**Hand-over after the customer visit: automatic spray painting machine**

The customer lacquers plastic housings for phones, keyboards and laptops by hand and wants an even coat without a painter in the mist. They want an automatic spray painting machine with its own paint supply. We would build 30 a year.

**Work**
- Housings lie on square trays, 250 to 500 mm a side and up to 10 kg loaded. They stand up to 120 mm high, and their sides need paint too.
- Trays arrive in pairs. Loading must not hold up spraying. Changeover takes 3 s.
- Loading height is 900 to 1,200 mm.

**Spraying**
- Nozzle to work: 150 to 250 mm. Passes run at up to 1.5 m/s, both across and front to back.
- Spray direction goes from straight down to 90° either way, at 90°/s. Trays turn at 50 rpm and stop at every quarter.
- Allow 1.5 kg on each gun for fittings, paint and hoses.
- At least 20 litres of paint on hand, which must not settle in the lines during breaks.

**Site**
- The machine stands on a concrete strip 1.2 m deep in front of an open booth. Nothing may stand on the booth's floor.
- Over everything that moves: 2.6 m deep and 2.6 m high. Length with the paint supply: 4.0 m. Total mass: 850 kg.
- Supply is 380 V three-phase with neutral, 16 A, of which we may draw 3.5 kW, and dry air at 0.6 MPa.
- Some lacquers are solvent-based. Static must drain from the work, guns and paint supply.
- The operator must be able to stop everything from either end of the loading side. The customer provides the light curtain there and an extraction contact. Both must tie into our controls.

**Our shop**
We are a small machine builder working in steel and aluminium. We have no foundry or moulding, and will make no moulds or casting patterns for this job. Two or three fitters assemble each machine.

## Design

**Reaching over a floor I may not stand on**

The work is sprayed inside the booth, but every foot has to stay on a 1.2 m strip in front of it. A robot arm at the end of that strip would need about √(1,950² + 560²) = 2,030 mm of reach to the far tray corner. With one gun it would also paint the two trays in turn. I choose an overhead gantry whose roof runs out into the booth, with two guns 900 mm apart, one to each tray.

The base is 2,700 by 1,000 mm, of welded 95.25 mm square tube with 3 mm walls. The roof ring ends 2,127 mm behind the front face, so more than half of it overhangs. With the head at one side, about 400 N hangs 690 mm behind the rear post. For I = 1.57 million mm⁴, that bends the roof side by 0.13 mm in the overhang and 0.14 mm more through the back span. A spray fan will not show 0.3 mm.

Braking is harder on it. 1,400 N at 1.7 m height tips the machine with 2.4 kN m, and I estimate its own weight resists with 1.1. Ballast at the front feet with a factor of 1.5 would be (3.6 − 1.1)/(0.9 × 9.81), about 280 kg, which breaks the mass limit. The floor is concrete, so each foot gets an M12 anchor, loaded to less than 1 kN.

**Loading while spraying**

Sliding shuttles would need room for one pair to pass the other. A table that swings half a turn exchanges the pairs in place. Its four spindles stand 900 mm apart both ways, 636 mm from the table's centre. A 500 mm tray has a half-diagonal of 354 mm, so neighbours turn freely.

A servo table would have to hold position on its brake. I take a two-stop cam indexer, whose dwell locks it. A 20 rpm gearmotor drives it 1:1 by chain, so one cam turn is one index, in 3 s at full speed. Suppose all 95 kg of table and 40 kg of work sat at 636 mm: that is 55 kg m². If the motion fills three quarters of the turn, the peak is 5.5π/2.25² = 3.4 rad/s², or 187 N m. The drive gives 150 N m continuously and 280 at peak. The table swings to and fro, so its cables go up the hollow column without a slip ring.

Each holder beam has one 200 W servo, a 30:1 gearbox and two 2:1 belts: 3,000/60 = 50 rpm. Two loaded crosses have about 1.06 kg m², so the rated 10 N m gives 9.4 rad/s² and a quarter turn takes about 0.8 s. The crosses are 7.94 mm S355. With 100 N on one arm at the edge of the largest tray that the clips take, 258 mm outside the hub, the stress is 25,800/315 = 82 MPa. Slotted clips close on trays from 218 to 568 mm.

**Moving the guns**

*Front to back.* The bridge rides on two belt modules. With a belt on one side only, 1,400 N would act 1.2 m from the bridge's middle, and the guide blocks, 104 mm apart, would see about 8 kN each. So both sides are driven, through a cross shaft from one 750 W servo. At 5:1 and 150 mm a turn, 3,000 rpm gives 1.5 m/s, and 2.39 × 5/0.0239 = 500 N before losses, 470 after.

The long shaft is a 25.4 by 2 mm tube, 1,954 mm long. It runs at 600 rpm and would whirl near 1,000 with pivoting ends, or about 1,250 with the couplings' grip. At peak braking it twists enough for the left side to lag by 0.5 mm, which I accept.

*Across.* The bridge is a 60 by 100 mm aluminium profile. With a 25 kg head in the middle of 2,170 mm it sags 0.3 mm. The 60 by 50 section of the Y modules would sag 1.8. Rail, belt, pulleys and motor size repeat those of Y. Both axes have room to stop between limit switch and buffer: Y needs 58 mm and has 65, X needs 23 and has 30.

*Height.* A moving column keeps the motor up on the carriage. A module 1.5 rack and 20-tooth pinion on a 10:1 gearbox turn 1.27 N m into about 800 N. The slide weighs 150 N and must not drop, so this servo has a brake.

*Tilt.* The guns sit on a bar under the column. Two guns of about 2 kg at 112 mm need 4.4 N m, and the hoses add drag. A 400 W servo through 3:1 and a 7.5:1 worm is rated at 15 N m here. Its 20 N m peak takes 88% of the motor's rated torque.

**Thirty a year, without moulds**

Frame tubes are sawn, drilled in a jig where they take fixings, and welded. A 3 mm wall holds fewer than four M5 threads, so panels screw into rivet nuts. Panels are 1.52 mm DC01, laser-cut, bent (except the flat rear ones) and powder coated. The deck covers and beam hoods are bare 304, because they are wiped with solvent. Profiles are sawn from 6063 extrusion. Bearing cheeks and clamps are milled from 6061 flat bar, with every seat bored from one side. Pulley shafts and holder spindles are turned and ground C45, and the gun spindle is 42CrMo4.

A welded roof is not straight enough for guide rails. Each Y module therefore rests on three dowels, in holes reamed in line after welding, and is shimmed sideways by itself. Slots in the bridge brackets absorb what is left in the span. Motors, gearboxes, guides, belts, indexer, guns, pump and controls are bought, except one small board that switches brakes and trigger valves.

**Paint, air and wires**

Paint circulates from a stirred 23 litre pail through pump, regulators and both guns, and back to the pail. The gantry's hoses and cables climb inside the right rear post. Those for the bridge then follow a chain above the right module. The hoses reach the column through a tall loop that its top tows.

The controls sit in a gasketed enclosure in the base, which a blower keeps under clean air. Beams, pump, regulator, stirrer, pail and stand have earth wires. A sprung brush earths each spindle, and the clips touch the trays with bare metal. The guns drain through conductive air hoses. Stop buttons sit at the left post and on the right mullion. They vent the air at once, brake the drives, and drop both contactors 0.5 s later.

**Building and reaching it again**

The base is welded, the roof bolted on and the feet anchored. Then come the enclosure, table drive, panels and table. The Y modules follow, and the cross shafts are laid into open half-shell couplings last. The bridge is lowered in with its head already on. Cable chains, hoses, rear panels and the paint stand finish it. Two or three fitters can do this with a hoist: the indexer alone weighs 45 + 8 + 12 = 65 kg. Afterwards four of the five deck covers lift off. Only the centre one surrounds the column.

**Check against the brief**

- **Trays, 10 kg, turning at 50 rpm in quarters:** met by calculation with the ordinary motors.
- **Changeover in 3 s:** not shown. The cam's turn takes 60/20 = 3 s at full speed, and brake release, ramps and raising the guns for the screen may add to it. They must be worked out with the indexer's real dwell, and a faster and stronger gearmotor chosen if they don't fit. To be tested fully loaded.
- **Loading without holding up spraying:** the table allows it, but missed as wired. The light curtain shares the stop circuit, so reaching in stops the guns too. It needs a screen on the table between the pairs, so that no loader's arm meets the guns, and safe muting while the guns stay behind it and the motors of the table and the front pair are safely cut off. The screen must turn under the raised guns, so whether anyone can still reach the bridge over it has to be checked.
- **Loading height:** met, 1,048 mm at the crosses, between 900 and 1,200.
- **Spray distance:** met. Pointing down, the nozzles travel from 137 to 437 mm above the crosses, and the tallest work needs 370.
- **Speeds, 90° tilt and 1.5 kg a gun:** met by calculation with the ordinary motors.
- **Painted sides:** met at a slant only. Pointing rearward at 45°, the nozzle comes down to 113 mm above the crosses. Level, it stays at 155 at best and shoots over 120 mm work. The guns must therefore spray the sides from behind, clear of the screen. Pointing forward at 40° from straight down, they come down to 203 mm and meet a side at half its height from (203 − 60)/cos 40° = 187 mm. Whether that coats evenly has to be tested.
- **Floor strip:** met, 1,078 of 1,200 mm over the foot plates. The supply hoses leave rearward along the floor, and must be led past the booth.
- **Depth:** met, 2.31 of 2.6 m including the sweep of a 500 mm tray.
- **Height:** met, 2.35 of 2.6 m.
- **Length:** met, about 3.6 of 4.0 m with the paint stand.
- **Mass:** 685 kg is my budget, and the piece-by-piece sum comes nearer 750. Either is within the limit of 850 kg with the ordinary motors, but the certified ones, the screen, the ioniser, the bellows and the belt covers have yet to be added. Weigh the first one.
- **Supply:** the motors' ratings add up to 3.1 kW. With losses of 15%, all of them at full rating would draw 3.1/0.85 = 3.6 kW, which is too much. The table's motor rests while the guns spray, and the others then need 3.2 kW at most, plus the controls. To be tested. Whether the air holds 0.6 MPa with both guns, pump and stirrer on one 10 mm hose is open: their consumption has to be added up and the hose sized for it.
- **20 litres, kept moving:** met with the 23 litre pail while the air is on. A stop also halts the pump and the stirrer, so after a long one the lines must be flushed.
- **Static:** paths provided for the trays, guns and paint supply, with their resistance to be tested. Missed for the plastic housings themselves: they insulate, and nothing here drains their surface. An ionising air bar, certified for the booth's zone, must discharge them before they are sprayed; whether it reaches every side has to be tested.
- **Stops, light curtain and extraction contact:** the buttons and the extraction contact are wired in, and the curtain joins the buttons' circuit on site at its own terminals, through the muting. To be tested there.

Weak spots remain. The crosses sweep 176 mm beyond the front, so the machine must not run without the customer's light curtain. The stop buttons' circuit therefore runs through a terminal strip of its own, left open for the curtain, so that no drive starts until it is wired in. Its distance from the sweep must follow from the measured stopping time. Whoever steps through it drops the safety relay, which stays off until it is reset. The reset button is sent loose, to be fixed in view of the table, where nobody behind the curtain can reach it. The muting must leave the table waiting for that reset too. Rails, belts and rack lie open to paint dust, with only the blocks' wipers against it. Bellows over the rails and rack, and covers over the belts, must be added. The motors and switches in the spray space are ordinary ones. Solvent lacquer has to wait for a zone assessment of the booth. Types certified for that zone must then replace them, and the drives, their room and the mass be worked out again.

The model that follows doesn't have the screen, the muting, the ioniser, the bellows and belt covers or the certified motors and switches yet. They hold up its release.

design.py (build123d, millimetres) builds the pieces and their assembly, and ends with product, the parts list, where each made piece names the folder of its shop programs. Part 1 of 6:

FILE: design.py
"""Five-axis gantry spray painting machine with a two-station table and a paint stand."""
import math
from collections import defaultdict, namedtuple
from contextlib import contextmanager

from build123d import *

X, Y, Z = Vector(1, 0, 0), Vector(0, 1, 0), Vector(0, 0, 1)
FLIP = Rot(180, 0, 0)
SIDES = (-1, 1)


def spot(x, y, z, up=Z, along=None):
    """A place with its z axis along up and its x axis along along."""
    return Location(Plane((x, y, z), x_dir=along if along is not None else Y if abs(up.X) > 0.9 else X, z_dir=up))


def grid(xs, ys, z=0.0):
    return [Pos(x, y, z) for x in xs for y in ys]


def ring(d, count, z=0.0, start=45.0):
    return [Rot(0, 0, start + 360 * k / count) * Pos(d / 2, 0, z) for k in range(count)]


def on(place, places, lift=0.0):
    """A pattern as it lies on a placed piece, each place lifted along its own axis."""
    return [place * p * Pos(0, 0, lift) for p in places]


def under(places):
    return [p * FLIP for p in places]


def tan(degrees):
    return math.tan(math.radians(degrees))


# ---------------------------------------------------------------- stock and standards
STEEL, SHEET_STEEL, STAINLESS, SHAFT_STEEL = "mild steel S235", "steel DC01", "stainless steel 304", "steel C45"
STRONG_STEEL, ALLOY_STEEL = "structural steel S355", "alloy steel 42CrMo4"
ALUMINIUM, SHEET_ALUMINIUM, EXTRUSION, LAMINATE = "aluminium 6061-T6", "aluminium 5052-H32", "aluminium 6063-T6", "FR4"
SKIN, SHEET, BOX_SHEET, HEAVY_SHEET = 1.52, 1.9, 2.28, 3.04
THIN_PLATE, PLATE, CAP_PLATE, THICK_PLATE = 4.76, 6.35, 9.53, 12.7
PITCH = {3: 0.5, 4: 0.7, 5: 0.8, 6: 1.0, 8: 1.25, 10: 1.5, 12: 1.75}
CORE = {3: 2.5, 4: 3.3, 5: 4.2, 6: 5.0, 8: 6.8, 10: 8.5, 12: 10.2}
CLEAR = {3: 3.4, 4: 4.5, 5: 5.5, 6: 6.6, 8: 9.0, 10: 11.0, 12: 13.5}
COUNTERBORE = {3: 5.8, 4: 8.0, 5: 9.5, 6: 11.0}
CAP_HEAD = {3: (5.5, 2.5), 4: (7, 3), 5: (8.5, 4), 6: (10, 5), 8: (13, 6), 10: (16, 8)}  # ISO 4762: head, key
BUTTON_HEAD = {3: (5.7, 1.65, 2), 4: (7.6, 2.2, 2.5), 5: (9.5, 2.75, 3)}  # ISO 7380: head, height, key
WASHERS = {5: (5.3, 10, 1), 6: (6.4, 12, 1.6), 10: (10.5, 20, 2), 12: (13, 24, 2.5)}  # ISO 7089: bore, outside, thickness
CLINCH_NUTS = {3: (4.2, 6.3, 1.5), 4: (5.4, 7.9, 2), 5: (6.4, 8.7, 2), 6: (8.7, 11, 4)}  # shank, body, height
RIVET_NUT_D, RIVET_NUT_LENGTH, WELD_VENT = 7, 9, 3.4
BEARINGS = {6004: (20, 27, 42, 12), 6005: (25, 32, 47, 12), 6205: (25, 33.6, 52, 15)}  # bore, inner ring, outside, width
KEYS = {14: (5, 3, 2.3), 19: (6, 3.5, 2.8), 20: (6, 3.5, 2.8), 30: (8, 4, 3.3)}  # DIN 6885: width, depth in shaft, in hub
KEY_LENGTH, DOWEL, PLATE_CORNER, SEAT_LEAD = 25, 10, 3, 0.5
SEAT, SLIP, DOWEL_PRESS = 0.01, 0.03, 0.03  # a shaft over size in a bearing (k5) and under size in a hub; a dowel's hole under size
END_FLOAT = 0.2  # room behind an outer ring, so that no pair of bearings is pinched
AXLE_D, STUB_D, SPINDLE_D = BEARINGS[6004][0], 19, BEARINGS[6205][0]

# ---------------------------------------------------------------- frame
LENGTH, DEPTH, HEIGHT, DECK, LEAN = 2700, 1000, 1760, 680, 10.5
TUBE, HALF_TUBE, WALL, CORNER = 95.25, 47.625, 3, 6
POST_X, MULLION_X = (LENGTH - TUBE) / 2, 1072
SPAN_X, SPAN_Y = LENGTH - 2 * TUBE, DEPTH - 2 * TUBE
FOOT_LUG, FOOT_HALF, JACK_SCREW = 88, 117, 30
# Braking Y at 1,400 N tips the machine with 2.4 kN m against 1.1 of its weight, so an anchor holds each foot: 0.8 kN in a front one
ANCHOR, ANCHOR_STUD, ANGLE_SCREW = Pos(0, -FOOT_LUG), 40, spot(0, -TUBE / 2, 44, -Y)
LEG_Z = THICK_PLATE
FLOOR = 95 + TUBE  # top of the base rails
POST_TOP = HEIGHT - TUBE - THICK_PLATE - CAP_PLATE
MITRE_RISE = TUBE / 2 * tan(LEAN / 2)
KINK_Z = DECK + MITRE_RISE
POST_LENGTH = (POST_TOP - KINK_Z) / math.cos(math.radians(LEAN))
UPRIGHT = Pos(0, TUBE / 2, KINK_Z)
LEANING = UPRIGHT * Rot(-LEAN, 0, 0)
LEG_NUTS, REAR_POST_NUTS = [Pos(0, 0, -KINK_Z) * ANGLE_SCREW], {s: [Pos(0, 0, -LEG_Z) * Rot(0, 0, 90 * s) * ANGLE_SCREW] for s in SIDES}
ROOF_FRONT = (POST_TOP - KINK_Z - MITRE_RISE) * tan(LEAN)
CAP_LENGTH, PAD_LENGTH, PAD_BOLTS_Y, MULLION_PAD_X = DEPTH - ROOF_FRONT, 190, (125, 170), 1010
PAD_BOLTS = grid((-25, 25), PAD_BOLTS_Y)
CAP_BOLTS = PAD_BOLTS + grid((-25, 25), [CAP_LENGTH - y for y in PAD_BOLTS_Y])
MULLION_PAD = Pos(MULLION_PAD_X - POST_X, TUBE / 2)
MULLION_BOLTS = grid((0,), (-25, 25))
PANEL_SCREW_IN = 21  # from the outer face of a tube
SHIM = WASHERS[5][2]  # washers under the panels' flanges take up the welded frame's tolerance
RAIL_TAPS = grid((-1180, -620, -60, 60, 620, 1180), (PANEL_SCREW_IN - TUBE / 2,), TUBE / 2)
END_TAPS = grid((-300, 300), (PANEL_SCREW_IN - TUBE / 2,), TUBE / 2)
DECK_RAIL_Y, DECK_SCREWS_X = 124, (-1180, -100, 100, 980)
COVER_STOPS = [spot(x, TUBE / 2, 32, Y) for x in (-1100, -200, 200, 1100)]  # screw heads inside the rear covers' rims
BED_TUBES_X = (-560, -190, 110)
POST_HOLES_Z, POST_HOLE = (430, 1595), 50  # the gantry's cables climb inside the right rear post
POST_HOLES = [spot(-TUBE / 2, 0, POST_HOLES_Z[0] - LEG_Z, -X), spot(0, TUBE / 2, POST_HOLES_Z[1] - LEG_Z, Y)]

# ---------------------------------------------------------------- panels and pendant
STRIP_WIDTH = POST_X - TUBE / 2 - MULLION_X - HALF_TUBE / 2
STRIP_X = POST_X - TUBE / 2 - STRIP_WIDTH / 2
STRIP_SCREWS_Z, GAUGE_PANEL_SCREWS_Z = (-420, -140), (120, 900)  # from the kink
GAUGES_Z, KNOBS_Z = (809, 561), (685, 437)
GAUGE_BOLTS = ring(54, 3, start=90)
END_RECESS, CONDUITS_Y, CONDUIT_Z = 2, (625, 720, 815), 306
PLUG_X, PLUG_Z = -1115, 636
COVER_FRONT, COVER_SEAM, COVER_BACK, COVER_HEIGHT = 111, 700, 992, 42
COVER_HALF, COVER_RIBS_X = SPAN_X / 4 - 1.5, (-375, -125, 125, 375)
CENTRE_COVER_HALF = 250  # only this cover goes round the table's column; the other four lift off
REAR_COVER_HALF = (SPAN_X / 2 - CENTRE_COVER_HALF) / 2 - 1.5
COLLAR_D, COLLAR_WALL, COLLAR_HEIGHT = 171.45, 2, 14
PENDANT_WIDTH, PENDANT_LENGTH, PENDANT_HEIGHT, PENDANT_SLOPE = 200, 168, 65, 32
PENDANT_APEX = Pos(0, -TUBE / 2, 683)  # where the pendant's back meets the left post
PENDANT_BOLTS = [spot(x, 0, z, -Y) for x in (-25, 25) for z in (-85, -125)]
PENDANT_BACK = Rot(PENDANT_SLOPE + LEAN, 0, 0) * Pos(0, -120, 0)
PENDANT_SCREWS = grid((-30, 30), (35, 70))
PENDANT_SIDE_SCREWS = [spot(s * (PENDANT_WIDTH / 2 - SKIN), -50, 16, s * X) for s in SIDES]
PENDANT_GLAND = spot(0, -PENDANT_LENGTH / 2, 24, -Y)
STOP_BUTTON = spot(-PENDANT_WIDTH / 2, 35, 22, -X)
MULLION_STOP = spot(-HALF_TUBE / 2, 15, 620, -X)  # a second one faces the loading place, beside the regulators
MULLION_HOLE = MULLION_STOP * Pos(0, 0, -HALF_TUBE) * FLIP
GRIP_RIB, GRIP_RIB_LENGTH, GRIP_RIBS = 6.35, 100, [spot(PENDANT_WIDTH / 2, 5, z, X) for z in (26, 45)]

# ---------------------------------------------------------------- motors and gearboxes
Servo = namedtuple("Servo", "flange length shaft shaft_length pilot bolt_circle screw")
SERVO_750, SERVO_400, SERVO_200 = Servo(80, 125, 19, 35, 70, 90, 6), Servo(60, 135, 14, 30, 50, 70, 5), Servo(60, 85, 14, 30, 50, 70, 5)
SERVO_FLANGE = 8
PLANET_PILOT, PLANET_BOLTS = 40, ring(52, 4)  # size 60 planetary gearbox
Planet = namedtuple("Planet", "name ratio length")
Z_PLANET, TILT_PLANET, HOLDER_PLANET = Planet("Planetary", 10, 80), Planet("Tilt gearbox", 3, 80), Planet("Holder gearbox", 30, 86)
X_GEARBOX_LENGTH, X_GEARBOX_BOLTS = 100, ring(70, 4)
Y_GEARBOX, Y_GEARBOX_X, Y_GEARBOX_DROP = 90, 910, 70
Y_GEARBOX_BOLTS = grid((-32, 32), (-32, 32))
WORM_WIDTH, WORM_CENTRES, WORM_RATIO, WORM_BOLTS = 56, 30, 7.5, ring(65, 4)

# ---------------------------------------------------------------- belt modules: x along, y toward the rail, z = 0 on top
MODULE_WIDTH, Y_HEIGHT, X_HEIGHT, MODULE_WALL, MODULE_WEB = 60, 50, 100, 10, 5
Y_LENGTH, X_LENGTH = 1600, 2300
Y_TRAVEL, X_TRAVEL, Z_TRAVEL = 1000, 1200, 300  # between the limit switches
Y_OVERRUN, X_OVERRUN, Z_OVERRUN = 65, 30, 5  # from a limit switch to its buffer; the drives stop from top speed in 58, 23 and 2
Y_STROKE, X_STROKE, Z_STROKE = Y_TRAVEL + 2 * Y_OVERRUN, X_TRAVEL + 2 * X_OVERRUN, Z_TRAVEL + 2 * Z_OVERRUN
Y_RAIL_LENGTH, X_RAIL_LENGTH, Z_RAIL_LENGTH = 1360, 1490, 500  # the blocks stay on their rail with a buffer crushed by two thirds
Y_MIDDLE, MODULE_TOP = 1140, 1610
HANGER, HANGER_WIDTH, HANGER_SHIM, HANGERS_U = 17.462, 50.8, SKIN, (-720, 150, 720)  # rearward from the middle of a module
HANGER_BOLTS = grid((-13, 13), (0,))
HANGER_ROOM = 5  # the cap plates are notched round the front hangers, so that one welded frame drops into the other
MODULE_X = SPAN_X / 2 - HANGER - HANGER_SHIM - MODULE_WIDTH / 2
RAIL_W, AXLE_W, AXLE_OUT = -25, -15.5, 40
HANGER_DOWEL = Pos(0, -Y_HEIGHT - RAIL_W - DOWEL / 2)  # reamed in line after welding, three of them carry a module level
Guide = namedtuple("Guide", "rail_width rail_height screw seat block_width block_length height holes thread")
HG20 = Guide(20, 17.5, 5, 9, 44, 77.5, 30, grid((-18, 18), (-16, 16)), 6)
HG15 = Guide(15, 15, 4, 9.7, 34, 61.4, 28, grid((-13, 13), (-13, 13)), 5)
RAIL_PITCH, BLOCKS_U, CARRIAGE_HALF = 60, (-52, 52), 95
CARRIAGE_NOSE = 15  # on the right, the X carriage's plate reaches past the tilt drive, so that only the plate meets the buffer
Buffer = namedtuple("Buffer", "d length")
BUFFER, Z_BUFFER, BUFFER_STUD = Buffer(30, 30), Buffer(20, 15), 10
STOP_LENGTH, STOP_WIDTH, STOP_HEIGHT, STOP_BOLTS = 25.4, 48, 44.45, grid((0,), (-13, 13))
STOP_FACE = spot(STOP_LENGTH / 2, 0, 35, X)  # the buffer lies along the travel, and meets the edge of the carriage's plate
SENSOR_HEIGHT, SENSOR_EYE, SENSOR_GAP, SENSOR_V = 7.4, 14, 1.2, MODULE_WIDTH / 2 - 4  # the switches see steel at 2.5
HOME_IN = 45  # from the first limit switch
CARRIAGE_V = MODULE_WIDTH / 2 + HG20.height
CHEEK, CHEEK_HALF, CHEEK_TAIL = 15.88, 35, 85
CHEEK_BOLTS = [Pos(-52, -7), Pos(-52, 7), Pos(-74, 0)]
BELT_PITCH, BELT_WIDTH, BELT_BACK, BELT_TOOTH, PULLEY_TEETH = 5, 25, 1.7, 2.1, 30  # HTD 5M
CORD_LINE = 0.57  # from the tips of a 5M pulley to the belt's cords
BELT_TOP = AXLE_W + PULLEY_TEETH * BELT_PITCH / math.tau - CORD_LINE + BELT_BACK
STUB_END, STUB_KEY = 79, 64
CLAMP_HALF, CLAMP_HEIGHT, JAW_HALF, JAW_HEIGHT = 28, 16, 21, 8
JAW_BOLTS = grid((-4.5 * BELT_PITCH, 4.5 * BELT_PITCH), (-17, 17))
CLAMP_FACE, CLAMP_BOLT_PITCH = spot(0, CARRIAGE_V, BELT_TOP + CLAMP_HEIGHT / 2, Y), 24
CLAMP_BOLTS = on(CLAMP_FACE, grid((-CLAMP_BOLT_PITCH / 2, CLAMP_BOLT_PITCH / 2), (0,)))
FIXED_CLAMP, TENSION_CLAMP, TAKE_UP, TAKE_UP_SLOT = Pos(-20, 0), Pos(48, 0), 12, 6.35  # each holds one end of the belt
DRAW_SCREW = spot(CLAMP_HALF, 0, CLAMP_HEIGHT / 2, X)
FLAG_ENDS, FLAG_SHEET, FLAG_BOLTS = (-60, 30), 0.91, under(grid((-20, 20), (37,)))  # it covers a limit switch through the whole overrun
BLOCK_BOLTS = [spot(u, CARRIAGE_V, RAIL_W, Y) * p for u in BLOCKS_U for p in HG20.holes]
SHAFT_Y, SHAFT_Z = Y_MIDDLE + Y_LENGTH / 2 + AXLE_OUT, MODULE_TOP + AXLE_W
CROSS_SHAFT, CROSS_SHAFT_WALL, SHAFT_GAP = 25.4, 2, 2  # it runs at 600 rpm and would whirl at 1,250
SHAFT_SPANS = {"Cross shaft": (-MODULE_X, Y_GEARBOX_X), "Link shaft": (Y_GEARBOX_X, MODULE_X)}  # the middles of the units that each joins
COUPLING_D, COUPLING_LENGTH, CAP_GAP, CAP_SEAT = 50, 58, 0.8, 8
HUB_BOLTS = [spot(CAP_SEAT, s * 18, 17, X) for s in SIDES]
ROOF_BACK = SHAFT_Y + Y_GEARBOX / 2 + PLATE + TUBE  # the roof reaches into the booth

# ---------------------------------------------------------------- bridge and cable chains
BRIDGE_Y, BRIDGE_RISE = 645, 48
BRIDGE_TOP = MODULE_TOP + BRIDGE_RISE + X_HEIGHT
BRIDGE_BOLTS_V, BRACKET_NECK, BRACKET_SHOULDER = (105, 135), 34, 29  # the guns swing past the neck
CABLE_DUCT_FLOOR, CABLE_DUCT_V, CABLE_DUCT_LENGTH = -121, (-44, 12), 1420
CABLE_DUCT_BOLTS = under(grid((-600, -200, 200, 600), (25,), -Y_HEIGHT))
# The Y chain rolls in a trough over the right module, 25 above the couplings; its bend comes no nearer than 80 to the rear roof beam
TROUGH_FLOOR, TROUGH_V, TROUGH_ENDS, TROUGH_SCREW_W = 35, (-MODULE_WIDTH / 2 - HANGER_SHIM, 48), (-90, 750), 54
TROUGH_BOLTS = [spot(u, TROUGH_V[0], TROUGH_SCREW_W, Y) for u in HANGERS_U[1:]]
Y_CHAIN_V, Y_CHAIN_UPPER, Y_CHAIN_RUN, Y_CHAIN_TAIL, Y_CHAIN_FIXED_U = 12, 720, 520, 80, 120
CHAIN_POST_X, CHAIN_POST_TOP, CHAIN_POST_V, CHAIN_SAG = X_LENGTH / 2 + AXLE_OUT + CHEEK_HALF + SKIN, 52, -14, 5.5
CHAIN_POST_BOLTS = [spot(CHAIN_POST_X, s * (MODULE_WIDTH + CHEEK) / 2, AXLE_W, X) for s in SIDES]
CHAIN_BOLTS = grid((0,), (-12, 12))
TRAY_ENDS, TRAY_FLOOR, TRAY_SHELF = (-1100, 1040), -48, 35
TRAY_BOLTS = [spot(u, -MODULE_WIDTH / 2, -14, -Y) for u in (-920, -460, 0, 460, 920)]
BRIDGE_REGULATOR = Pos(1005, 15, TRAY_SHELF)
REGULATOR_BOLTS, REGULATOR_HEIGHT = grid((-14, 14), (0,)), 95

# ---------------------------------------------------------------- head: x and y from the column's axis, z from the floor
HEAD_X, BAR_Z, GUN_PITCH = -575, 1573, 900
COLUMN_WIDTH, COLUMN_DEPTH, COLUMN_LENGTH = 60, 70, 720
COLUMN_Z = BAR_Z + AXLE_OUT
COLUMN_TOP = COLUMN_Z + COLUMN_LENGTH
PLATE_Y = -COLUMN_DEPTH / 2 - HG15.height  # rear face of the carriage plate
HEAD_Y = BRIDGE_Y + CARRIAGE_V + THICK_PLATE - PLATE_Y
CARRIAGE_Z = (BRIDGE_TOP - 90, BRIDGE_TOP + 102)
Z_BLOCKS, Z_RANGE = (BRIDGE_TOP - 55, BRIDGE_TOP + 45), [Z_OVERRUN - Z_STROKE, Z_OVERRUN]
Z_RAIL = spot(0, -COLUMN_DEPTH / 2, sum(Z_BLOCKS) / 2 + Z_TRAVEL / 2, -Y, Z)
Z_STOPS = [spot(0, -COLUMN_DEPTH / 2, edge - end - s * (Z_BUFFER.length + STOP_LENGTH / 2), -Y, s * Z) for s, edge, end in zip(SIDES, CARRIAGE_Z[::-1], Z_RANGE)]
Z_FLAG, Z_FLAG_LENGTH = spot(-23, -COLUMN_DEPTH / 2, BRIDGE_TOP + 88, -Y, Z), 30  # where a set screw in the carriage points at the column
Z_SENSORS = on(Z_FLAG, grid([down - SENSOR_EYE for down in (-4, HOME_IN, Z_TRAVEL + 4)], (0,)))
GEAR_MODULE, PINION_TEETH, PINION_Z, BACKLASH = 1.5, 20, BRIDGE_TOP - 15, 0.1
RACK, RACK_TEETH, RACK_LEAD = 15.875, 84, 14  # teeth in all, and below the pinion
RACK_PITCH = math.pi * GEAR_MODULE
RACK_PLACE = spot(-COLUMN_WIDTH / 2, COLUMN_DEPTH / 2 - GEAR_MODULE, PINION_Z - RACK_LEAD * RACK_PITCH, -X, Z)
RACK_BOLTS = grid((18, 138, 258, 378), (-9,))
PINION_Y = COLUMN_DEPTH / 2 + GEAR_MODULE * (PINION_TEETH / 2 - 1)
MOTOR_PLATE, MOTOR_PLATE_X, MOTOR_PLATE_BOLTS_Z = 10, -68, (PINION_Z - 53, PINION_Z + 35)
CHAIN_ARM_X, X_CHAIN_V, HOSE_CHAIN_V = -75, -72, 15
CHAIN_ARM_BOLTS = grid((-8, 8), (CARRIAGE_V + THICK_PLATE / 2,))
HOSE_LOOP_X, HOSE_LOOP_TURN, TOW_ARM_BOLTS = -280, 164, grid((-25.5, 25.5), (-28, 28))
CHAIN_LOWER, X_CHAIN_UPPER, LINK, LINK_BAR = 680, 280, 40, 2.5
TOW_POINT = Pos(HOSE_LOOP_X + LINK / 2, BRIDGE_Y + HOSE_CHAIN_V - HEAD_Y)
CHAIN_TAIL = Pos(CHAIN_LOWER - LINK / 2, 0)
X_CHAIN_BEND = Pos(HEAD_X + CHAIN_ARM_X + LINK / 2 - X_CHAIN_UPPER, X_CHAIN_V, TRAY_FLOOR)
HOSE_CHAIN_BEND = Pos(HEAD_X + HOSE_LOOP_X, HOSE_CHAIN_V, TRAY_SHELF)
TRAY_NUTS = [bend * CHAIN_TAIL * b for bend in (X_CHAIN_BEND, HOSE_CHAIN_BEND) for b in CHAIN_BOLTS]
DUCT = spot(-COLUMN_WIDTH / 2, -15, 1690, -X, Z)
DUCT_LENGTH, DUCT_BOLTS = 520, grid((150, 470), (0,))
TILT_X, TILT_GEARBOX_Z, TILT_SHAFT = COLUMN_WIDTH / 2 + CHEEK + WORM_WIDTH / 2, 1860, 12.7
TILT_SHAFT_Z = (BAR_Z + 77, TILT_GEARBOX_Z - 37)
TILT_BOLTS = [spot(COLUMN_WIDTH / 2, y, TILT_GEARBOX_Z - 38, X) for y in (-8, 8)]
TILT_SENSOR = Pos(-30.5, 0, CHEEK)  # it sees the head of the left bar's screw
BAR, BAR_BORE, BAR_END, BAR_STARTS, BAR_SOCKET, BAR_SPIGOT = 22.225, 13.825, 465, (-45, 107), 30, 14
BAR_SCREW_IN = 13.5
GUN_WIDTH, GUN_AHEAD, GUN_CLAMP, GUN_CLAMP_HALF = 48, 70, 12, 17
GUN_BOLTS = grid((-12, 12), (0,))

# ---------------------------------------------------------------- table
TABLE_Y, SPINDLE_PITCH = 810, GUN_PITCH
BED_TOP, INDEXER_HEIGHT, CAM_CENTRES, CAM_Z = FLOOR + THICK_PLATE, 285, 110, 110  # size 110 indexer
CHAIN_PITCH, SPROCKET_TEETH, SPROCKET_TIP, SPROCKET_Y = 12.7, 19, 41, -170  # chain 08B
CHAIN_LINKS = 68
CHAIN_CENTRES = (CHAIN_LINKS - SPROCKET_TEETH) / 2 * CHAIN_PITCH
CHAIN_GUARD, GUARD_HALF, GUARD_WIDTH, GUARD_HEIGHT = Pos(-CAM_CENTRES - CHAIN_CENTRES / 2, SPROCKET_Y), 210, 50, CAM_Z + 55
GUARD_BOLTS = grid((-GUARD_HALF - 16, GUARD_HALF + 16), (0,))
GEARMOTOR = Pos(-CAM_CENTRES - CHAIN_CENTRES, SPROCKET_Y - 40)
INDEXER_BOLTS, GEARMOTOR_BOLTS, DRIVE_FOOT = grid((-150, 80), (-122, 122)), grid((-85, 85), (-25, -125)), 18
TABLE_SENSOR = spot(-CAM_CENTRES, 110, CAM_Z + 37, Y, -Z)  # it sees the key in the cam's free end
FLANGE_D, FLANGE, SPIGOT, TABLE_TUBE, TABLE_WALL = 160, 15, 70, 88.9, 6.35
FLANGE_BOLTS, FLANGE_DOWEL = ring(132, 6, start=0), ring(132, 1, start=90)
TABLE_FLAG, TABLE_FLAG_BOLTS, INDEXER_TOP = Rot(0, 0, 210), grid((66,), (-8, 8), FLANGE), INDEXER_HEIGHT - 45
# A switch for each station, and 18 degrees beyond each an overtravel switch that stops the gearmotor
STATION_SENSORS = [TABLE_FLAG * Rot(0, 0, turn) * Pos(97, 0, INDEXER_TOP) for turn in (0, -18, 180, 198)]
ARM_Z, ARM_TOP, ARM_WIDTH, ARM_LENGTH = 765, 865, 210, 1060
TABLE_TUBE_LENGTH = ARM_Z - THICK_PLATE - BED_TOP - INDEXER_HEIGHT - 2 * (FLANGE - 3)
BEAM_LENGTH, BEAM_WIDTH, BEAM_SIDE, HOOD_HEIGHT, HOOD_BEVEL = 1036, 156, 60, 140, 35
BEAM_BOLTS, MOTOR_HOLE = grid((-70, 70), (-35, 35)), 100
BEAM_EARTH = Pos(120, 30, HEAVY_SHEET) * Rot(0, 0, 150)
HOOD_SCREWS = [spot(x, s * BEAM_WIDTH / 2, 40, s * Y) for x in (-350, 350) for s in SIDES]
SADDLE_HEIGHT, HOUSING_D, HOUSING_HEIGHT, SEAL_CAP = 76, 75, 68, 8
HOUSING_BOLTS, CAP_SCREWS = ring(64, 4), ring(64, 3, start=30)
HOLDER_SENSOR = Pos(-SENSOR_EYE, 27, SEAL_CAP)  # the pulley's long set screw passes over it
SPINDLE_BEARINGS_Z, HOLDER_PULLEY_Z, HOLDER_TEETH = (6, 50), 82.5, (20, 40)
SPINDLE_TOP, HUB_HEIGHT, HUB_SCREW_Z = 172, 31, -17
CLIP_SLOT = 25  # as long as the pitch of the holes, so that the clips close on any tray from 220 to 568
CROSS_SPAN, CROSS_WIDTH, CROSS_PLATE, CROSS_HOLES = 700, 30, 7.94, range(150, 301, CLIP_SLOT)

# ---------------------------------------------------------------- enclosure
BOX_X, BOX_Y, BOX_LENGTH, BOX_DEPTH, BOX_HEIGHT = 700, 560, 800, 200, 370
BOX_FEET_X, BOX_FEET_Y = (-300, 300), (50, 160)
BOX_GLANDS = [(y, z) for z in (95, 155) for y in (95, 150)]
RIM, GASKET_FREE, GASKET, LID_RIM = 26, 5, 3.5, 16  # the lid's screws draw it down to their spacers, and squeeze the gasket by 30%
BOX_MOUTH = spot(0, BOX_DEPTH, BOX_HEIGHT / 2, Y)
MOUTH_X, MOUTH_Y = BOX_LENGTH / 2 + BOX_SHEET, BOX_HEIGHT / 2
LID_SCREWS = grid((RIM / 2 - MOUTH_X, 0, MOUTH_X - RIM / 2), (RIM / 2 - MOUTH_Y, MOUTH_Y - RIM / 2))
BOX_WALL = spot(0, BOX_SHEET, 0, Y, -X)
DRIVE_ROW = 240
DRIVES = grid(range(-290, 60, 65), (DRIVE_ROW,))
INVERTER, BOARD, DIN_RAIL = Pos(125, DRIVE_ROW), Pos(280, DRIVE_ROW), Pos(0, 75)
DRIVE_BOLTS, DIN_BOLTS = grid((0,), (-82, 82)), grid((-340, 0, 340), (0,))
BOARD_SIZE, BOARD_BOLTS, SPACER = (110, 70, 1.6), grid((-50, 50), (-30, 30)), 10
BOARD_SUPPLY, BOARD_INPUTS, BOARD_OUTPUTS = Pos(-42, 8), Pos(8, -26), grid(range(-22, 39, 20), (25,))
VALVES, MANIFOLDS, VALVE_BOLTS = grid((140, 200), (60,), BOX_HEIGHT), grid((290, 360), (40,), BOX_HEIGHT), grid((0,), (-16, 16))
VALVE_HEIGHT, DUMP_VALVE = 20, Pos(60, 60, BOX_HEIGHT)
VENT, VENT_FLANGE, VENT_BOLTS = Pos(85, 280), 7, grid((-35.75, 35.75), (-35.75, 35.75))  # an 80 mm fan's pattern
EARTH_SCREW, FRAME_EARTH = Pos(-30, 36), spot(BED_TUBES_X[2], BOX_Y + BOX_FEET_Y[0], FLOOR, along=-Y)
BOX_NUTS = {3: on(BOX_WALL * BOARD, BOARD_BOLTS),
            4: [*[BOX_WALL * d * b for d in [*DRIVES, INVERTER] for b in DRIVE_BOLTS], *on(BOX_WALL * DIN_RAIL, DIN_BOLTS),
                *[v * b for v in [*VALVES, *MANIFOLDS, DUMP_VALVE] for b in VALVE_BOLTS]],
            5: [BOX_WALL * EARTH_SCREW]}

# ---------------------------------------------------------------- paint stand
STAND = Pos(1700, 425, 0) * Rot(0, 0, -11)
STAND_TUBE, STAND_CORNER, STAND_SPAN, STAND_HEIGHT, STAND_FOOT, STAND_LOW = 50.8, 4, 500, 740, (-105, 300), 632
SHELF_Y, SHELF_SIZE, PUMP_X = 290, (210, 250, 170), 115
LEDGE_Y, LEDGE_SIZE, LEDGE_X = 100, (95, 100, 95), 58
PUMP_BOLTS = grid((-85, 85), (-22, 22))
SHELF_EARTH, PUMP_EARTH = spot(50, 105, 0, along=-X), spot(-87, 55, 12, along=Y)
PAIL, PAIL_D, PAIL_HEIGHT = Pos(229, 312, 0), 310, 310


# ================================================================ features
def block(x0, x1, y0, y1, z0, z1, mode=Mode.ADD):
    with Locations((x0, y0, z0)):
        Box(x1 - x0, y1 - y0, z1 - z0, align=Align.MIN, mode=mode)


def disc(d, z0, z1, *places, mode=Mode.ADD):
    with Locations(*on(Pos(), places or [Pos()], z0)):
        Cylinder(d / 2, z1 - z0, align=(Align.CENTER, Align.CENTER, Align.MIN), mode=mode)


def bore(d, z0, z1, *places):
    disc(d, z0, z1, *places, mode=Mode.SUBTRACT)


def clearance(places, m, thickness):
    """Holes for screws in a piece that lies on the places."""
    bore(CLEAR[m], 0, thickness, *places)


def tap(places, m, depth, blind=False):
    bore(m, -depth, 0, *places)
    if blind:
        bore(CORE[m], -depth - 3 * PITCH[m], 0, *places)


def clinch_holes(places, m, thickness):
    bore(CLINCH_NUTS[m][0], -thickness, 0, *places)


def rivet_holes(places):
    bore(RIVET_NUT_D, -WALL, 0, *places)


def slots(places, width, travel, thickness):
    """Slots along each place's x axis, in a piece that lies on the places."""
    with BuildSketch(*[Plane(place) for place in places]) as sketch:
        SlotCenterToCenter(travel, width)
    extrude(sketch.sketch, thickness, mode=Mode.SUBTRACT)


def sunk(m):
    return m + 0.5


def counterbore(places, m, thickness):
    clearance(places, m, thickness)
    bore(COUNTERBORE[m], thickness - sunk(m), thickness + 1, *places)


def outline(points, plane=Plane.XY, radius=0.0):
    with BuildSketch(plane) as sketch:
        with BuildLine():
            Polyline(*points, close=True)
        make_face()
        if radius:
            fillet(sketch.vertices(), radius)
    return sketch.sketch


def plate(x0, x1, y0, y1, thickness, radius=PLATE_CORNER):
    extrude(outline([(x0, y0), (x1, y0), (x1, y1), (x0, y1)], radius=radius), thickness, dir=Z)


def turned(profile):
    """A body of revolution about z from its half section, (radius, z)."""
    revolve(outline(profile, Plane.XZ), Axis.Z)


def fold(path, thickness, start, end, plane=Plane.YZ, radius=None):
    """Bent sheet from start to end along the plane's normal. The path is one face; the metal lies to its left."""
    radius = radius or math.ceil(thickness)
    face = [Vector(*p) for p in path]
    ways = [(b - a).normalized() for a, b in zip(face, face[1:])]
    normals = [Z.cross(w) for w in ways]
    back = [p + (a + b) * (thickness / (1 + a.dot(b))) for p, a, b in zip(face, normals[:1] + normals, normals + normals[-1:])]
    with BuildSketch(plane.offset(start)) as section:
        with BuildLine():
            Polyline(*face, *back[::-1], close=True)
        make_face()
        for k in range(1, len(face) - 1):
            outer, inner = (face[k], back[k]) if ways[k - 1].cross(ways[k]).Z > 0 else (back[k], face[k])
            fillet(section.vertices().sort_by_distance(inner)[0], radius)
            fillet(section.vertices().sort_by_distance(outer)[0], radius + thickness)
    extrude(section.sketch, end - start, dir=plane.z_dir)


def pan(x0, x1, y0, y1, height, thickness):
    """An upturned pan with relieved corners, its rim on z = 0."""
    relief = math.ceil(thickness) + 2 * thickness
    fold([(y1, 0), (y1, height), (y0, height), (y0, 0)], thickness, x0 + relief, x1 - relief)
    fold([(x1, 0), (x1, height), (x0, height), (x0, 0)], thickness, -y1 + relief, -y0 - relief, Plane.XZ)


def tube(width, height, start, end, plane=Plane.YZ, wall=WALL, radius=CORNER):
    with BuildSketch(plane.offset(start)) as section:
        RectangleRounded(width, height, radius)
        RectangleRounded(width - 2 * wall, height - 2 * wall, radius - wall, mode=Mode.SUBTRACT)
    extrude(section.sketch, end - start)


def keyseat_place(d, z):
    return spot(d / 2 - KEYS[d][1], 0, z, X, Z)


def key_shape(d, place, height, mode=Mode.ADD):
    with BuildSketch(Plane(place)) as slot:
        SlotOverall(KEY_LENGTH, KEYS[d][0])
    extrude(slot.sketch, height, mode=mode)


def keyed_bore(d, z0, z1):
    width, _, depth = KEYS[d]
    bore(d, z0, z1)
    block(0, d / 2 + depth, -width / 2, width / 2, z0, z1, Mode.SUBTRACT)


def loop(first, second, centres, grow):
    """The outline of a belt round two wheels of those radii, the first at the origin."""
    a, b = first + grow, second + grow
    cos = (a - b) / centres
    sin = math.sqrt(1 - cos * cos)
    with BuildSketch() as sketch:
        with BuildLine():
            ThreePointArc((a * cos, a * sin), (-a, 0), (a * cos, -a * sin))
            Line((a * cos, -a * sin), (centres + b * cos, -b * sin))
            ThreePointArc((centres + b * cos, -b * sin), (centres + b, 0), (centres + b * cos, b * sin))
            Line((centres + b * cos, b * sin), (a * cos, a * sin))
        make_face()
    return sketch.sketch


def hexagon(across, z0, z1, mode=Mode.ADD):
    with BuildSketch(Plane.XY.offset(z0)) as sketch:
        RegularPolygon(across / 2, 6, major_radius=False)
    extrude(sketch.sketch, z1 - z0, mode=mode)


# ================================================================ frame
def flank_taps(width, side, heights):
    return [spot(side * width / 2, PANEL_SCREW_IN - TUBE / 2, z, side * X) for z in heights]


def leg(width, foot):
    """The plumb part of a front post, down from the kink."""
    tube(width, TUBE, foot - KINK_Z, 20, Plane.XY)
    split(bisect_by=Plane((0, 0, 0), z_dir=(0, tan(LEAN / 2), 1)), keep=Keep.BOTTOM)


def leaning_post(width):
    tube(width, TUBE, -20, POST_LENGTH + 20, Plane.XY)
    split(bisect_by=Plane((0, 0, 0), z_dir=(0, -tan(LEAN / 2), 1)), keep=Keep.TOP)
    split(bisect_by=Plane((0, 0, POST_LENGTH), z_dir=(0, -tan(LEAN), 1)), keep=Keep.BOTTOM)


def mitred_tube(length):
    tube(TUBE, TUBE, -length / 2 - 10, length / 2 + 10)
    for s in SIDES:
        split(bisect_by=Plane((s * (length - TUBE) / 2, 0, 0), z_dir=(s, 1, 0)), keep=Keep.BOTTOM)


def make_foot_plate():
    with BuildPart() as p:
        plate(-56, 56, -FOOT_HALF, FOOT_HALF, THICK_PLATE, 8)
        tap([Pos(0, FOOT_LUG, THICK_PLATE)], 12, THICK_PLATE)
        clearance([ANCHOR], 12, THICK_PLATE)
    return p.part


def make_anchor_angle():
    with BuildPart() as p:
        fold([(-FOOT_HALF, THICK_PLATE), (-TUBE / 2, THICK_PLATE), (-TUBE / 2, 62)], THIN_PLATE, -32, 32)
        clearance([ANCHOR * Pos(0, 0, THICK_PLATE)], 12, THIN_PLATE)
        clearance([ANGLE_SCREW], 5, THIN_PLATE)
    return p.part


def make_left_leg():
    with BuildPart() as p:
        leg(TUBE, LEG_Z)
        rivet_holes(LEG_NUTS)
    return p.part


def make_right_leg():
    with BuildPart() as p:
        leg(TUBE, LEG_Z)
        rivet_holes(flank_taps(TUBE, -1, STRIP_SCREWS_Z) + LEG_NUTS)
    return p.part


def make_lower_mullion():
    with BuildPart() as p:
        leg(HALF_TUBE, FLOOR)
        rivet_holes(flank_taps(HALF_TUBE, 1, STRIP_SCREWS_Z))
    return p.part


def make_left_post():
    with BuildPart() as p:
        leaning_post(TUBE)
        rivet_holes(on(PENDANT_APEX, PENDANT_BOLTS))
    return p.part


def make_right_post():
    with BuildPart() as p:
        leaning_post(TUBE)
        rivet_holes(flank_taps(TUBE, -1, GAUGE_PANEL_SCREWS_Z))
    return p.part


def make_upper_mullion():
    with BuildPart() as p:
        leaning_post(HALF_TUBE)
        rivet_holes(flank_taps(HALF_TUBE, 1, GAUGE_PANEL_SCREWS_Z))
        bore(22.5, -WALL, 0, MULLION_STOP)  # IEC 60947-5-1 size D22
        bore(POST_HOLE, -WALL, 0, MULLION_HOLE)
    return p.part


def make_rear_post():
    with BuildPart() as p:
        tube(TUBE, TUBE, 0, POST_TOP - LEG_Z, Plane.XY)
        bore(WELD_VENT, -WALL, 0, spot(0, TUBE / 2, 40, Y))
        rivet_holes(REAR_POST_NUTS[-1])
    return p.part


def make_cable_post():
    with BuildPart() as p:
        tube(TUBE, TUBE, 0, POST_TOP - LEG_Z, Plane.XY)
        bore(POST_HOLE, -WALL, 0, *POST_HOLES)
        rivet_holes(REAR_POST_NUTS[1])
    return p.part


def make_long_rail():
    with BuildPart() as p:
        tube(TUBE, TUBE, -SPAN_X / 2, SPAN_X / 2)
        rivet_holes(RAIL_TAPS + COVER_STOPS)
    return p.part


def make_end_rail():
    with BuildPart() as p:
        tube(TUBE, TUBE, -SPAN_Y / 2, SPAN_Y / 2)
        rivet_holes(END_TAPS)
    return p.part


DECK_NUTS = grid(DECK_SCREWS_X, (0,), HALF_TUBE / 2)
MIDDLE_NUTS = grid((-1150, -100, 100, 1150), (-9,), HALF_TUBE / 2) + grid((-1100, -400, 0, 400, 1100), (9,), HALF_TUBE / 2)  # screw heads inside the rims on either side
BED_NUTS = grid([BOX_Y + y - DEPTH / 2 for y in BOX_FEET_Y], (0,), TUBE / 2)


def make_deck_rail():
    with BuildPart() as p:
        tube(HALF_TUBE, HALF_TUBE, -SPAN_X / 2, SPAN_X / 2)
        rivet_holes(DECK_NUTS)
    return p.part


def make_middle_rail():  # it carries the seam between the front and the rear covers
    with BuildPart() as p:
        tube(HALF_TUBE, HALF_TUBE, -SPAN_X / 2, SPAN_X / 2)
        rivet_holes(MIDDLE_NUTS)
    return p.part


def make_bed_tube():
    with BuildPart() as p:
        tube(HALF_TUBE, TUBE, -SPAN_Y / 2, SPAN_Y / 2)
        rivet_holes(BED_NUTS)
    return p.part


def make_bed_plate():
    with BuildPart() as p:
        corners = [(-575, -360), (-160, -360), (-160, -205), (-26, -205), (-26, -145), (125, -145), (125, 145), (-220, 145), (-220, -135), (-575, -135)]
        extrude(outline(corners, radius=10), THICK_PLATE, dir=Z)
        tap(on(Pos(), INDEXER_BOLTS, THICK_PLATE), 10, THICK_PLATE)
        tap(on(CHAIN_GUARD, GUARD_BOLTS, THICK_PLATE), 6, THICK_PLATE)
        slots(on(GEARMOTOR, GEARMOTOR_BOLTS), CLEAR[10], TAKE_UP, THICK_PLATE)  # the gearmotor slides to tension the chain
        bore(70, 0, THICK_PLATE)
    return p.part


def hanger_notch(side):
    with BuildSketch() as notch:
        with Locations((-side * TUBE / 2, Y_MIDDLE + HANGERS_U[0] - ROOF_FRONT)):
            SlotCenterToCenter(HANGER_WIDTH + 2 * HANGER_ROOM, 2 * HANGER_ROOM, rotation=90)
    extrude(notch.sketch, CAP_PLATE, mode=Mode.SUBTRACT)


def make_left_cap_plate():
    with BuildPart() as p:
        plate(-TUBE / 2, TUBE / 2, 0, CAP_LENGTH, CAP_PLATE, CORNER)
        hanger_notch(-1)
        clearance(CAP_BOLTS, 10, CAP_PLATE)
    return p.part


def make_right_cap_plate():
    reach = MULLION_PAD_X - POST_X - 24
    with BuildPart() as p:
        corners = [(reach, 0), (TUBE / 2, 0), (TUBE / 2, CAP_LENGTH), (-TUBE / 2, CAP_LENGTH), (-TUBE / 2, TUBE + 6), (reach, TUBE + 6)]
        extrude(outline(corners, radius=CORNER), CAP_PLATE, dir=Z)
        hanger_notch(1)
        clearance(CAP_BOLTS + on(MULLION_PAD, MULLION_BOLTS), 10, CAP_PLATE)
    return p.part


def make_roof_pad():
    with BuildPart() as p:
        plate(-TUBE / 2, TUBE / 2, 0, PAD_LENGTH, THICK_PLATE, CORNER)
        tap(under(PAD_BOLTS), 10, THICK_PLATE)
    return p.part


def make_mullion_pad():
    with BuildPart() as p:
        plate(-55, 55, -TUBE / 2, TUBE / 2, THICK_PLATE, CORNER)
        tap(under(MULLION_BOLTS), 10, THICK_PLATE)
    return p.part


def make_roof_beam():
    with BuildPart() as p:
        mitred_tube(LENGTH)
    return p.part


def make_roof_side():
    with BuildPart() as p:
        mitred_tube(ROOF_BACK - ROOF_FRONT)
        bore(WELD_VENT, -WALL, 0, spot(0, 0, -TUBE / 2, -Z))
    return p.part


def make_hanger():
    with BuildPart() as p:
        block(-HANGER_WIDTH / 2, HANGER_WIDTH / 2, -44, 150, 0, HANGER)
        clearance(HANGER_BOLTS, 6, HANGER)
        bore(DOWEL - DOWEL_PRESS, 0, HANGER, HANGER_DOWEL)
        tap(under([Pos(0, TROUGH_SCREW_W - RAIL_W)]), 5, 11, blind=True)
    return p.part


def make_hanger_shim():  # each is picked by thickness, until the two rails lie straight and parallel
    with BuildPart() as p:
        plate(-HANGER_WIDTH / 2, HANGER_WIDTH / 2, -22, 22, HANGER_SHIM)
        slots([bolt * spot(0, -12, 0, along=Y) for bolt in HANGER_BOLTS], CLEAR[6], 24, HANGER_SHIM)
    return p.part


def make_gearbox_hanger():
    with BuildPart() as p:
        plate(-Y_GEARBOX / 2, Y_GEARBOX / 2, -Y_GEARBOX / 2, 145, PLATE)
        clearance(Y_GEARBOX_BOLTS, 6, PLATE)
    return p.part


# ================================================================ panels and pendant
def make_front_panel():
    with BuildPart() as p:
        fold([(DECK_RAIL_Y + 16, DECK - FLOOR), (0, DECK - FLOOR), (0, 0), (34, 0)], SKIN, 1 - SPAN_X / 2, MULLION_X - HALF_TUBE / 2 - 1, radius=3)
        clearance(on(Pos(0, TUBE / 2, -TUBE / 2), RAIL_TAPS[:-1]) + grid(DECK_SCREWS_X, (DECK_RAIL_Y,), DECK - FLOOR - SKIN), 5, SKIN)
        bore(20.5, 0, SKIN, spot(PLUG_X, 0, PLUG_Z - FLOOR, Y))
    return p.part


def end_panel():
    height = DECK - TUBE - FLOOR
    fold([(32, height - SHIM), (0, height - SHIM), (0, SHIM), (32, SHIM)], SKIN, 1 - SPAN_Y / 2, SPAN_Y / 2 - 1)
    clearance(on(Pos(0, TUBE / 2 - END_RECESS, -TUBE / 2), END_TAPS), 5, height)


def make_left_panel():
    with BuildPart() as p:
        end_panel()
    return p.part


def make_right_panel():
    with BuildPart() as p:
        end_panel()
        bore(50.5, 0, SKIN, *[spot(y - DEPTH / 2, 0, CONDUIT_Z - FLOOR, Y) for y in CONDUITS_Y])
    return p.part


REAR_SCREWS = grid([t.position.X for t in RAIL_TAPS[3:]], [s * ((DECK - TUBE - FLOOR) / 2 + PANEL_SCREW_IN) for s in SIDES])


def make_rear_panel():
    half = (DECK - TUBE - FLOOR) / 2 + 35
    with BuildPart() as p:
        plate(1, SPAN_X / 2 + 20, -half, half, SKIN)
        bore(7, 0, SKIN, *REAR_SCREWS)  # wide, for the welded frame's tolerance
    return p.part


def post_panel(bottom, top, screws_z):
    """A channel between the mullion and the right front post."""
    half, front = STRIP_WIDTH / 2 - SHIM, -TUBE / 2
    fold([(-half, front + 34), (-half, front), (half, front), (half, front + 34)], SKIN, bottom, top, Plane.XY)
    clearance(under(flank_taps(STRIP_WIDTH, 1, screws_z)), 5, STRIP_WIDTH)


def make_lower_strip():
    with BuildPart() as p:
        post_panel(FLOOR - KINK_Z + 1, MITRE_RISE - 0.6, STRIP_SCREWS_Z)
    return p.part


def panel_spots(heights):
    return [spot(0, -TUBE / 2, z, -Y) for z in heights]


GAUGE_NUTS = [g * b for g in panel_spots(GAUGES_Z) for b in GAUGE_BOLTS]


def make_gauge_panel():
    bottom, front = 0.6 - MITRE_RISE, -TUBE / 2
    with BuildPart() as p:
        post_panel(bottom, POST_LENGTH + front * tan(LEAN) - 1, GAUGE_PANEL_SCREWS_Z)
        extrude(outline([(front + 6, bottom), (front + 36, bottom), (front + 36, bottom + 8)], Plane.YZ), STRIP_WIDTH, both=True, mode=Mode.SUBTRACT)
        bore(42.5, -SKIN, 0, *panel_spots(GAUGES_Z + KNOBS_Z))
        clinch_holes(GAUGE_NUTS, 3, SKIN)
    return p.part


def make_deck_cover():
    with BuildPart() as p:
        pan(-COVER_HALF, COVER_HALF, COVER_FRONT, COVER_SEAM - 1, COVER_HEIGHT, SKIN)
        slots([spot(-COVER_HALF, y, 20, X) for y in (260, 550)], 22, 80, SKIN)  # hand holds
    return p.part


def make_deck_rib():
    with BuildPart() as p:
        plate(COVER_FRONT + 4, COVER_SEAM - 5, 0, COVER_HEIGHT - SKIN, SHEET)
    return p.part


def make_rear_cover():
    with BuildPart() as p:
        pan(-REAR_COVER_HALF, REAR_COVER_HALF, COVER_SEAM + 1, COVER_BACK, COVER_HEIGHT, SKIN)
    return p.part


def make_centre_cover():
    with BuildPart() as p:
        pan(-CENTRE_COVER_HALF, CENTRE_COVER_HALF, COVER_SEAM + 1, COVER_BACK, COVER_HEIGHT, SKIN)
        bore(COLLAR_D - 2 * COLLAR_WALL, 0, COVER_HEIGHT, Pos(0, TABLE_Y))
    return p.part


def make_deck_collar():  # it keeps spilt paint out of the base, and the arm's pad roofs it
    with BuildPart() as p:
        disc(COLLAR_D, 0, COLLAR_HEIGHT)
        bore(COLLAR_D - 2 * COLLAR_WALL, 0, COLLAR_HEIGHT)
    return p.part


def make_pendant_bracket():
    tip = (PENDANT_BACK * Pos(0, 20, 0)).position
    with BuildPart() as p:
        fold([(0, -140), (0, 0), (tip.Y, tip.Z)], THIN_PLATE, -TUBE / 2, TUBE / 2)
        clearance(PENDANT_BOLTS, 5, THIN_PLATE)
        tap(on(PENDANT_BACK, PENDANT_SCREWS), 4, THIN_PLATE)
    return p.part


def make_pendant_back():
    x, y = PENDANT_WIDTH / 2 - SKIN, PENDANT_LENGTH / 2 - SKIN - 0.5
    with BuildPart() as p:
        fold([(-x, 26), (-x, 0), (x, 0), (x, 26)], HEAVY_SHEET, -y, y, Plane.XZ)
        block(-x, -x + 8, STOP_BUTTON.position.Y - 22, STOP_BUTTON.position.Y + 22, 0, 26, Mode.SUBTRACT)
        clearance(PENDANT_SCREWS, 4, HEAVY_SHEET)
        clinch_holes(PENDANT_SIDE_SCREWS, 4, HEAVY_SHEET)
    return p.part


def make_pendant_case():
    with BuildPart() as p:
        pan(-PENDANT_WIDTH / 2, PENDANT_WIDTH / 2, -PENDANT_LENGTH / 2, PENDANT_LENGTH / 2, PENDANT_HEIGHT, SKIN)
        block(-69, 69, -58, 58, 0, PENDANT_HEIGHT, Mode.SUBTRACT)
        bore(20.5, -SKIN, 0, PENDANT_GLAND)
        bore(22.5, -SKIN, 0, STOP_BUTTON)  # IEC 60947-5-1 size D22
        clearance(PENDANT_SIDE_SCREWS, 4, SKIN)
    return p.part


def make_grip_rib():
    with BuildPart() as p:
        half = GRIP_RIB_LENGTH / 2
        extrude(outline([(-half, 0), (half, 0), (half - GRIP_RIB, GRIP_RIB), (GRIP_RIB - half, GRIP_RIB)], Plane.XZ), GRIP_RIB / 2, both=True)
    return p.part


# ================================================================ belt modules
def tip_radius(teeth):
    return teeth * BELT_PITCH / math.tau - CORD_LINE


def rail_holes(length):
    count = int((length - 20) // RAIL_PITCH)
    return grid([RAIL_PITCH * (k - count / 2) for k in range(count + 1)], (0,))


def rail_place(u):
    return spot(u, MODULE_WIDTH / 2, RAIL_W, Y)


def stop_places(stroke, nose=0):
    reach = stroke / 2 + CARRIAGE_HALF + BUFFER.length + STOP_LENGTH / 2
    return [spot(u, MODULE_WIDTH / 2, RAIL_W, Y, -s * X) for s, u in zip(SIDES, (-reach, reach + nose))]


Y_STOPS, X_STOPS = stop_places(Y_STROKE), stop_places(X_STROKE, CARRIAGE_NOSE)


def sensor_places(travel):
    """Limit, home and limit switch; the flag under the fixed belt clamp passes over them."""
    first, last = FLAG_ENDS[0] - travel / 2, FLAG_ENDS[1] + travel / 2
    return on(FIXED_CLAMP, grid([u - SENSOR_EYE for u in (first, first + HOME_IN, last)], (SENSOR_V,)))


def cheek_place(length, end, side):
    return spot(end * (length / 2 + AXLE_OUT), side * MODULE_WIDTH / 2, AXLE_W, side * Y, end * X)


def module_profile(length, height, rail, stops, travel):
    with BuildSketch(Plane.YZ) as section:
        with Locations((0, -height / 2)):
            RectangleRounded(MODULE_WIDTH, height, 1)
            RectangleRounded(MODULE_WIDTH - 2 * MODULE_WALL, height - 2 * MODULE_WEB, 0.8, mode=Mode.SUBTRACT)
    extrude(section.sketch, length / 2, both=True)
    tap(on(rail_place(0), rail_holes(rail)), HG20.screw, MODULE_WALL)
    tap([stop * b for stop in stops for b in STOP_BOLTS], 8, MODULE_WALL)
    tap([cheek_place(length, e, s) * b for e in SIDES for s in SIDES for b in CHEEK_BOLTS], 6, MODULE_WALL)
    tap(sensor_places(travel), 3, 7, blind=True)


def hanger_place(u):
    return spot(u, -MODULE_WIDTH / 2, RAIL_W, -Y)

def make_y_profile():
    with BuildPart() as p:
        module_profile(Y_LENGTH, Y_HEIGHT, Y_RAIL_LENGTH, Y_STOPS, Y_TRAVEL)
        tap([hanger_place(u) * b for u in (*HANGERS_U, -HANGERS_U[1]) for b in HANGER_BOLTS], 6, MODULE_WALL)  # for either side
        tap(CABLE_DUCT_BOLTS, 5, 10, blind=True)
    return p.part


def make_x_profile():
    with BuildPart() as p:
        module_profile(X_LENGTH, X_HEIGHT, X_RAIL_LENGTH, X_STOPS, X_TRAVEL)
        tap(TRAY_BOLTS, 5, MODULE_WALL)
        tap(under(grid([s * (MODULE_X - v) for s in SIDES for v in BRIDGE_BOLTS_V], (-25, 25), -X_HEIGHT)), 5, 16, blind=True)
    return p.part


def make_stop_block():
    with BuildPart() as p:
        block(-STOP_LENGTH / 2, STOP_LENGTH / 2, -STOP_WIDTH / 2, STOP_WIDTH / 2, 0, STOP_HEIGHT)
        clearance(STOP_BOLTS, 8, STOP_HEIGHT)
        tap([STOP_FACE], 6, BUFFER_STUD + 3, blind=True)
    return p.part


def cheek(bearing):
    """A bearing plate, its inner face on z = 0; the pocket's floor stops the outer ring."""
    _, _, outside, width = BEARINGS[bearing]
    plate(-CHEEK_TAIL, CHEEK_HALF, -CHEEK_HALF, CHEEK_HALF, CHEEK, 4)
    bore(outside, 0, width + END_FLOAT)
    bore(outside - 8, 0, CHEEK)
    Cone(outside / 2 + SEAT_LEAD, outside / 2, SEAT_LEAD, align=(Align.CENTER, Align.CENTER, Align.MIN), mode=Mode.SUBTRACT)
    counterbore(CHEEK_BOLTS, 6, CHEEK)


GUARD_TAP = spot(CHEEK_HALF, 0, CHEEK / 2, X)


def make_pulley_cheek():
    with BuildPart() as p:
        cheek(6004)
        tap([GUARD_TAP], 4, 9, blind=True)
    return p.part


def make_motor_cheek():
    with BuildPart() as p:
        cheek(6004)
        tap([GUARD_TAP], 4, 9, blind=True)
        counterbore(under(on(Pos(), X_GEARBOX_BOLTS, CHEEK)), 6, CHEEK)
    return p.part


def make_pulley_guard():
    half = MODULE_WIDTH / 2 + CHEEK
    with BuildPart() as p:
        fold([(-33, CHEEK_HALF + 0.3), (CHEEK_HALF, CHEEK_HALF + 0.3), (CHEEK_HALF, -CHEEK_HALF - 0.3), (-33, -CHEEK_HALF - 0.3)], SKIN, -half, half, Plane.XY)
        clearance([spot(CHEEK_HALF, 0, s * (half - CHEEK / 2), X) for s in SIDES], 4, SKIN)
    return p.part


def shaft_profile(*steps):
    """Half section of a shaft from (diameter, from, to), with a lead-in at each outside corner."""
    points = [(0, steps[0][1])]
    for before, (d, z0, z1), after in zip([(0,), *steps], steps, [*steps[1:], (0,)]):
        a, b = (0.4 if d - other[0] > 1.4 else max(0, d - other[0]) / 2 for other in (before, after))
        points += [(round(d / 2 - a, 4), z0), (d / 2, z0 + a), (d / 2, z1 - b), (round(d / 2 - b, 4), z1)]
    points.append((0, steps[-1][2]))
    return [p for p, before in zip(points, [(1, 0), *points]) if math.dist(p, before) > 0.01]


AXLE_HALF = MODULE_WIDTH / 2 + BEARINGS[6004][3]
IDLER_SHAFT = shaft_profile((AXLE_D + SEAT, -AXLE_HALF, AXLE_HALF))
DRIVE_SHAFT = shaft_profile((AXLE_D + SEAT, -AXLE_HALF, AXLE_HALF), (STUB_D - SLIP, AXLE_HALF, STUB_END))


def make_idler_shaft():
    with BuildPart() as p:
        turned(IDLER_SHAFT)
    return p.part


def make_drive_shaft():
    with BuildPart() as p:
        turned(DRIVE_SHAFT)
        key_shape(AXLE_D, keyseat_place(AXLE_D, 0), 6, Mode.SUBTRACT)
        key_shape(STUB_D, keyseat_place(STUB_D, STUB_KEY), 6, Mode.SUBTRACT)
    return p.part


def line_shaft(left, right):
    length = right - left - 2 * (STUB_END + SHAFT_GAP)
    Cylinder(CROSS_SHAFT / 2, length)
    Cylinder(CROSS_SHAFT / 2 - CROSS_SHAFT_WALL, length, mode=Mode.SUBTRACT)


def make_cross_shaft():
    with BuildPart() as p:
        line_shaft(*SHAFT_SPANS["Cross shaft"])
    return p.part


def make_link_shaft():
    with BuildPart() as p:
        line_shaft(*SHAFT_SPANS["Link shaft"])
    return p.part


def clamp_block():
    plate(-CLAMP_HALF, CLAMP_HALF, -JAW_HALF - 2, CARRIAGE_V, CLAMP_HEIGHT, 2)
    counterbore(JAW_BOLTS, 4, CLAMP_HEIGHT)
    tap(on(Pos(0, 0, -BELT_TOP), CLAMP_BOLTS), 6, 14, blind=True)


def make_belt_clamp():
    with BuildPart() as p:
        clamp_block()
        tap([DRAW_SCREW], 6, 19, blind=True)
        tap(FLAG_BOLTS, 3, 7, blind=True)
    return p.part


def make_limit_flag():
    with BuildPart() as p:
        plate(*FLAG_ENDS, JAW_HALF + 1, 43, FLAG_SHEET, 2)
        clearance(under(FLAG_BOLTS), 3, FLAG_SHEET)
    return p.part


def make_tension_clamp():  # a screw draws it toward the belt clamp, then it is locked in the carriage's slots
    with BuildPart() as p:
        clamp_block()
        clearance(under([DRAW_SCREW]), 6, 2 * CLAMP_HALF)
    return p.part


JAW_BED, JAW_BED_DEPTH = BELT_WIDTH + 1, BELT_BACK - 0.3  # closed, it squeezes the belt's back
JAW_GROOVES, JAW_GROOVE, JAW_GROOVE_DEPTH = [BELT_PITCH * k for k in range(-5, 6)], 3.175, BELT_BACK + BELT_TOOTH
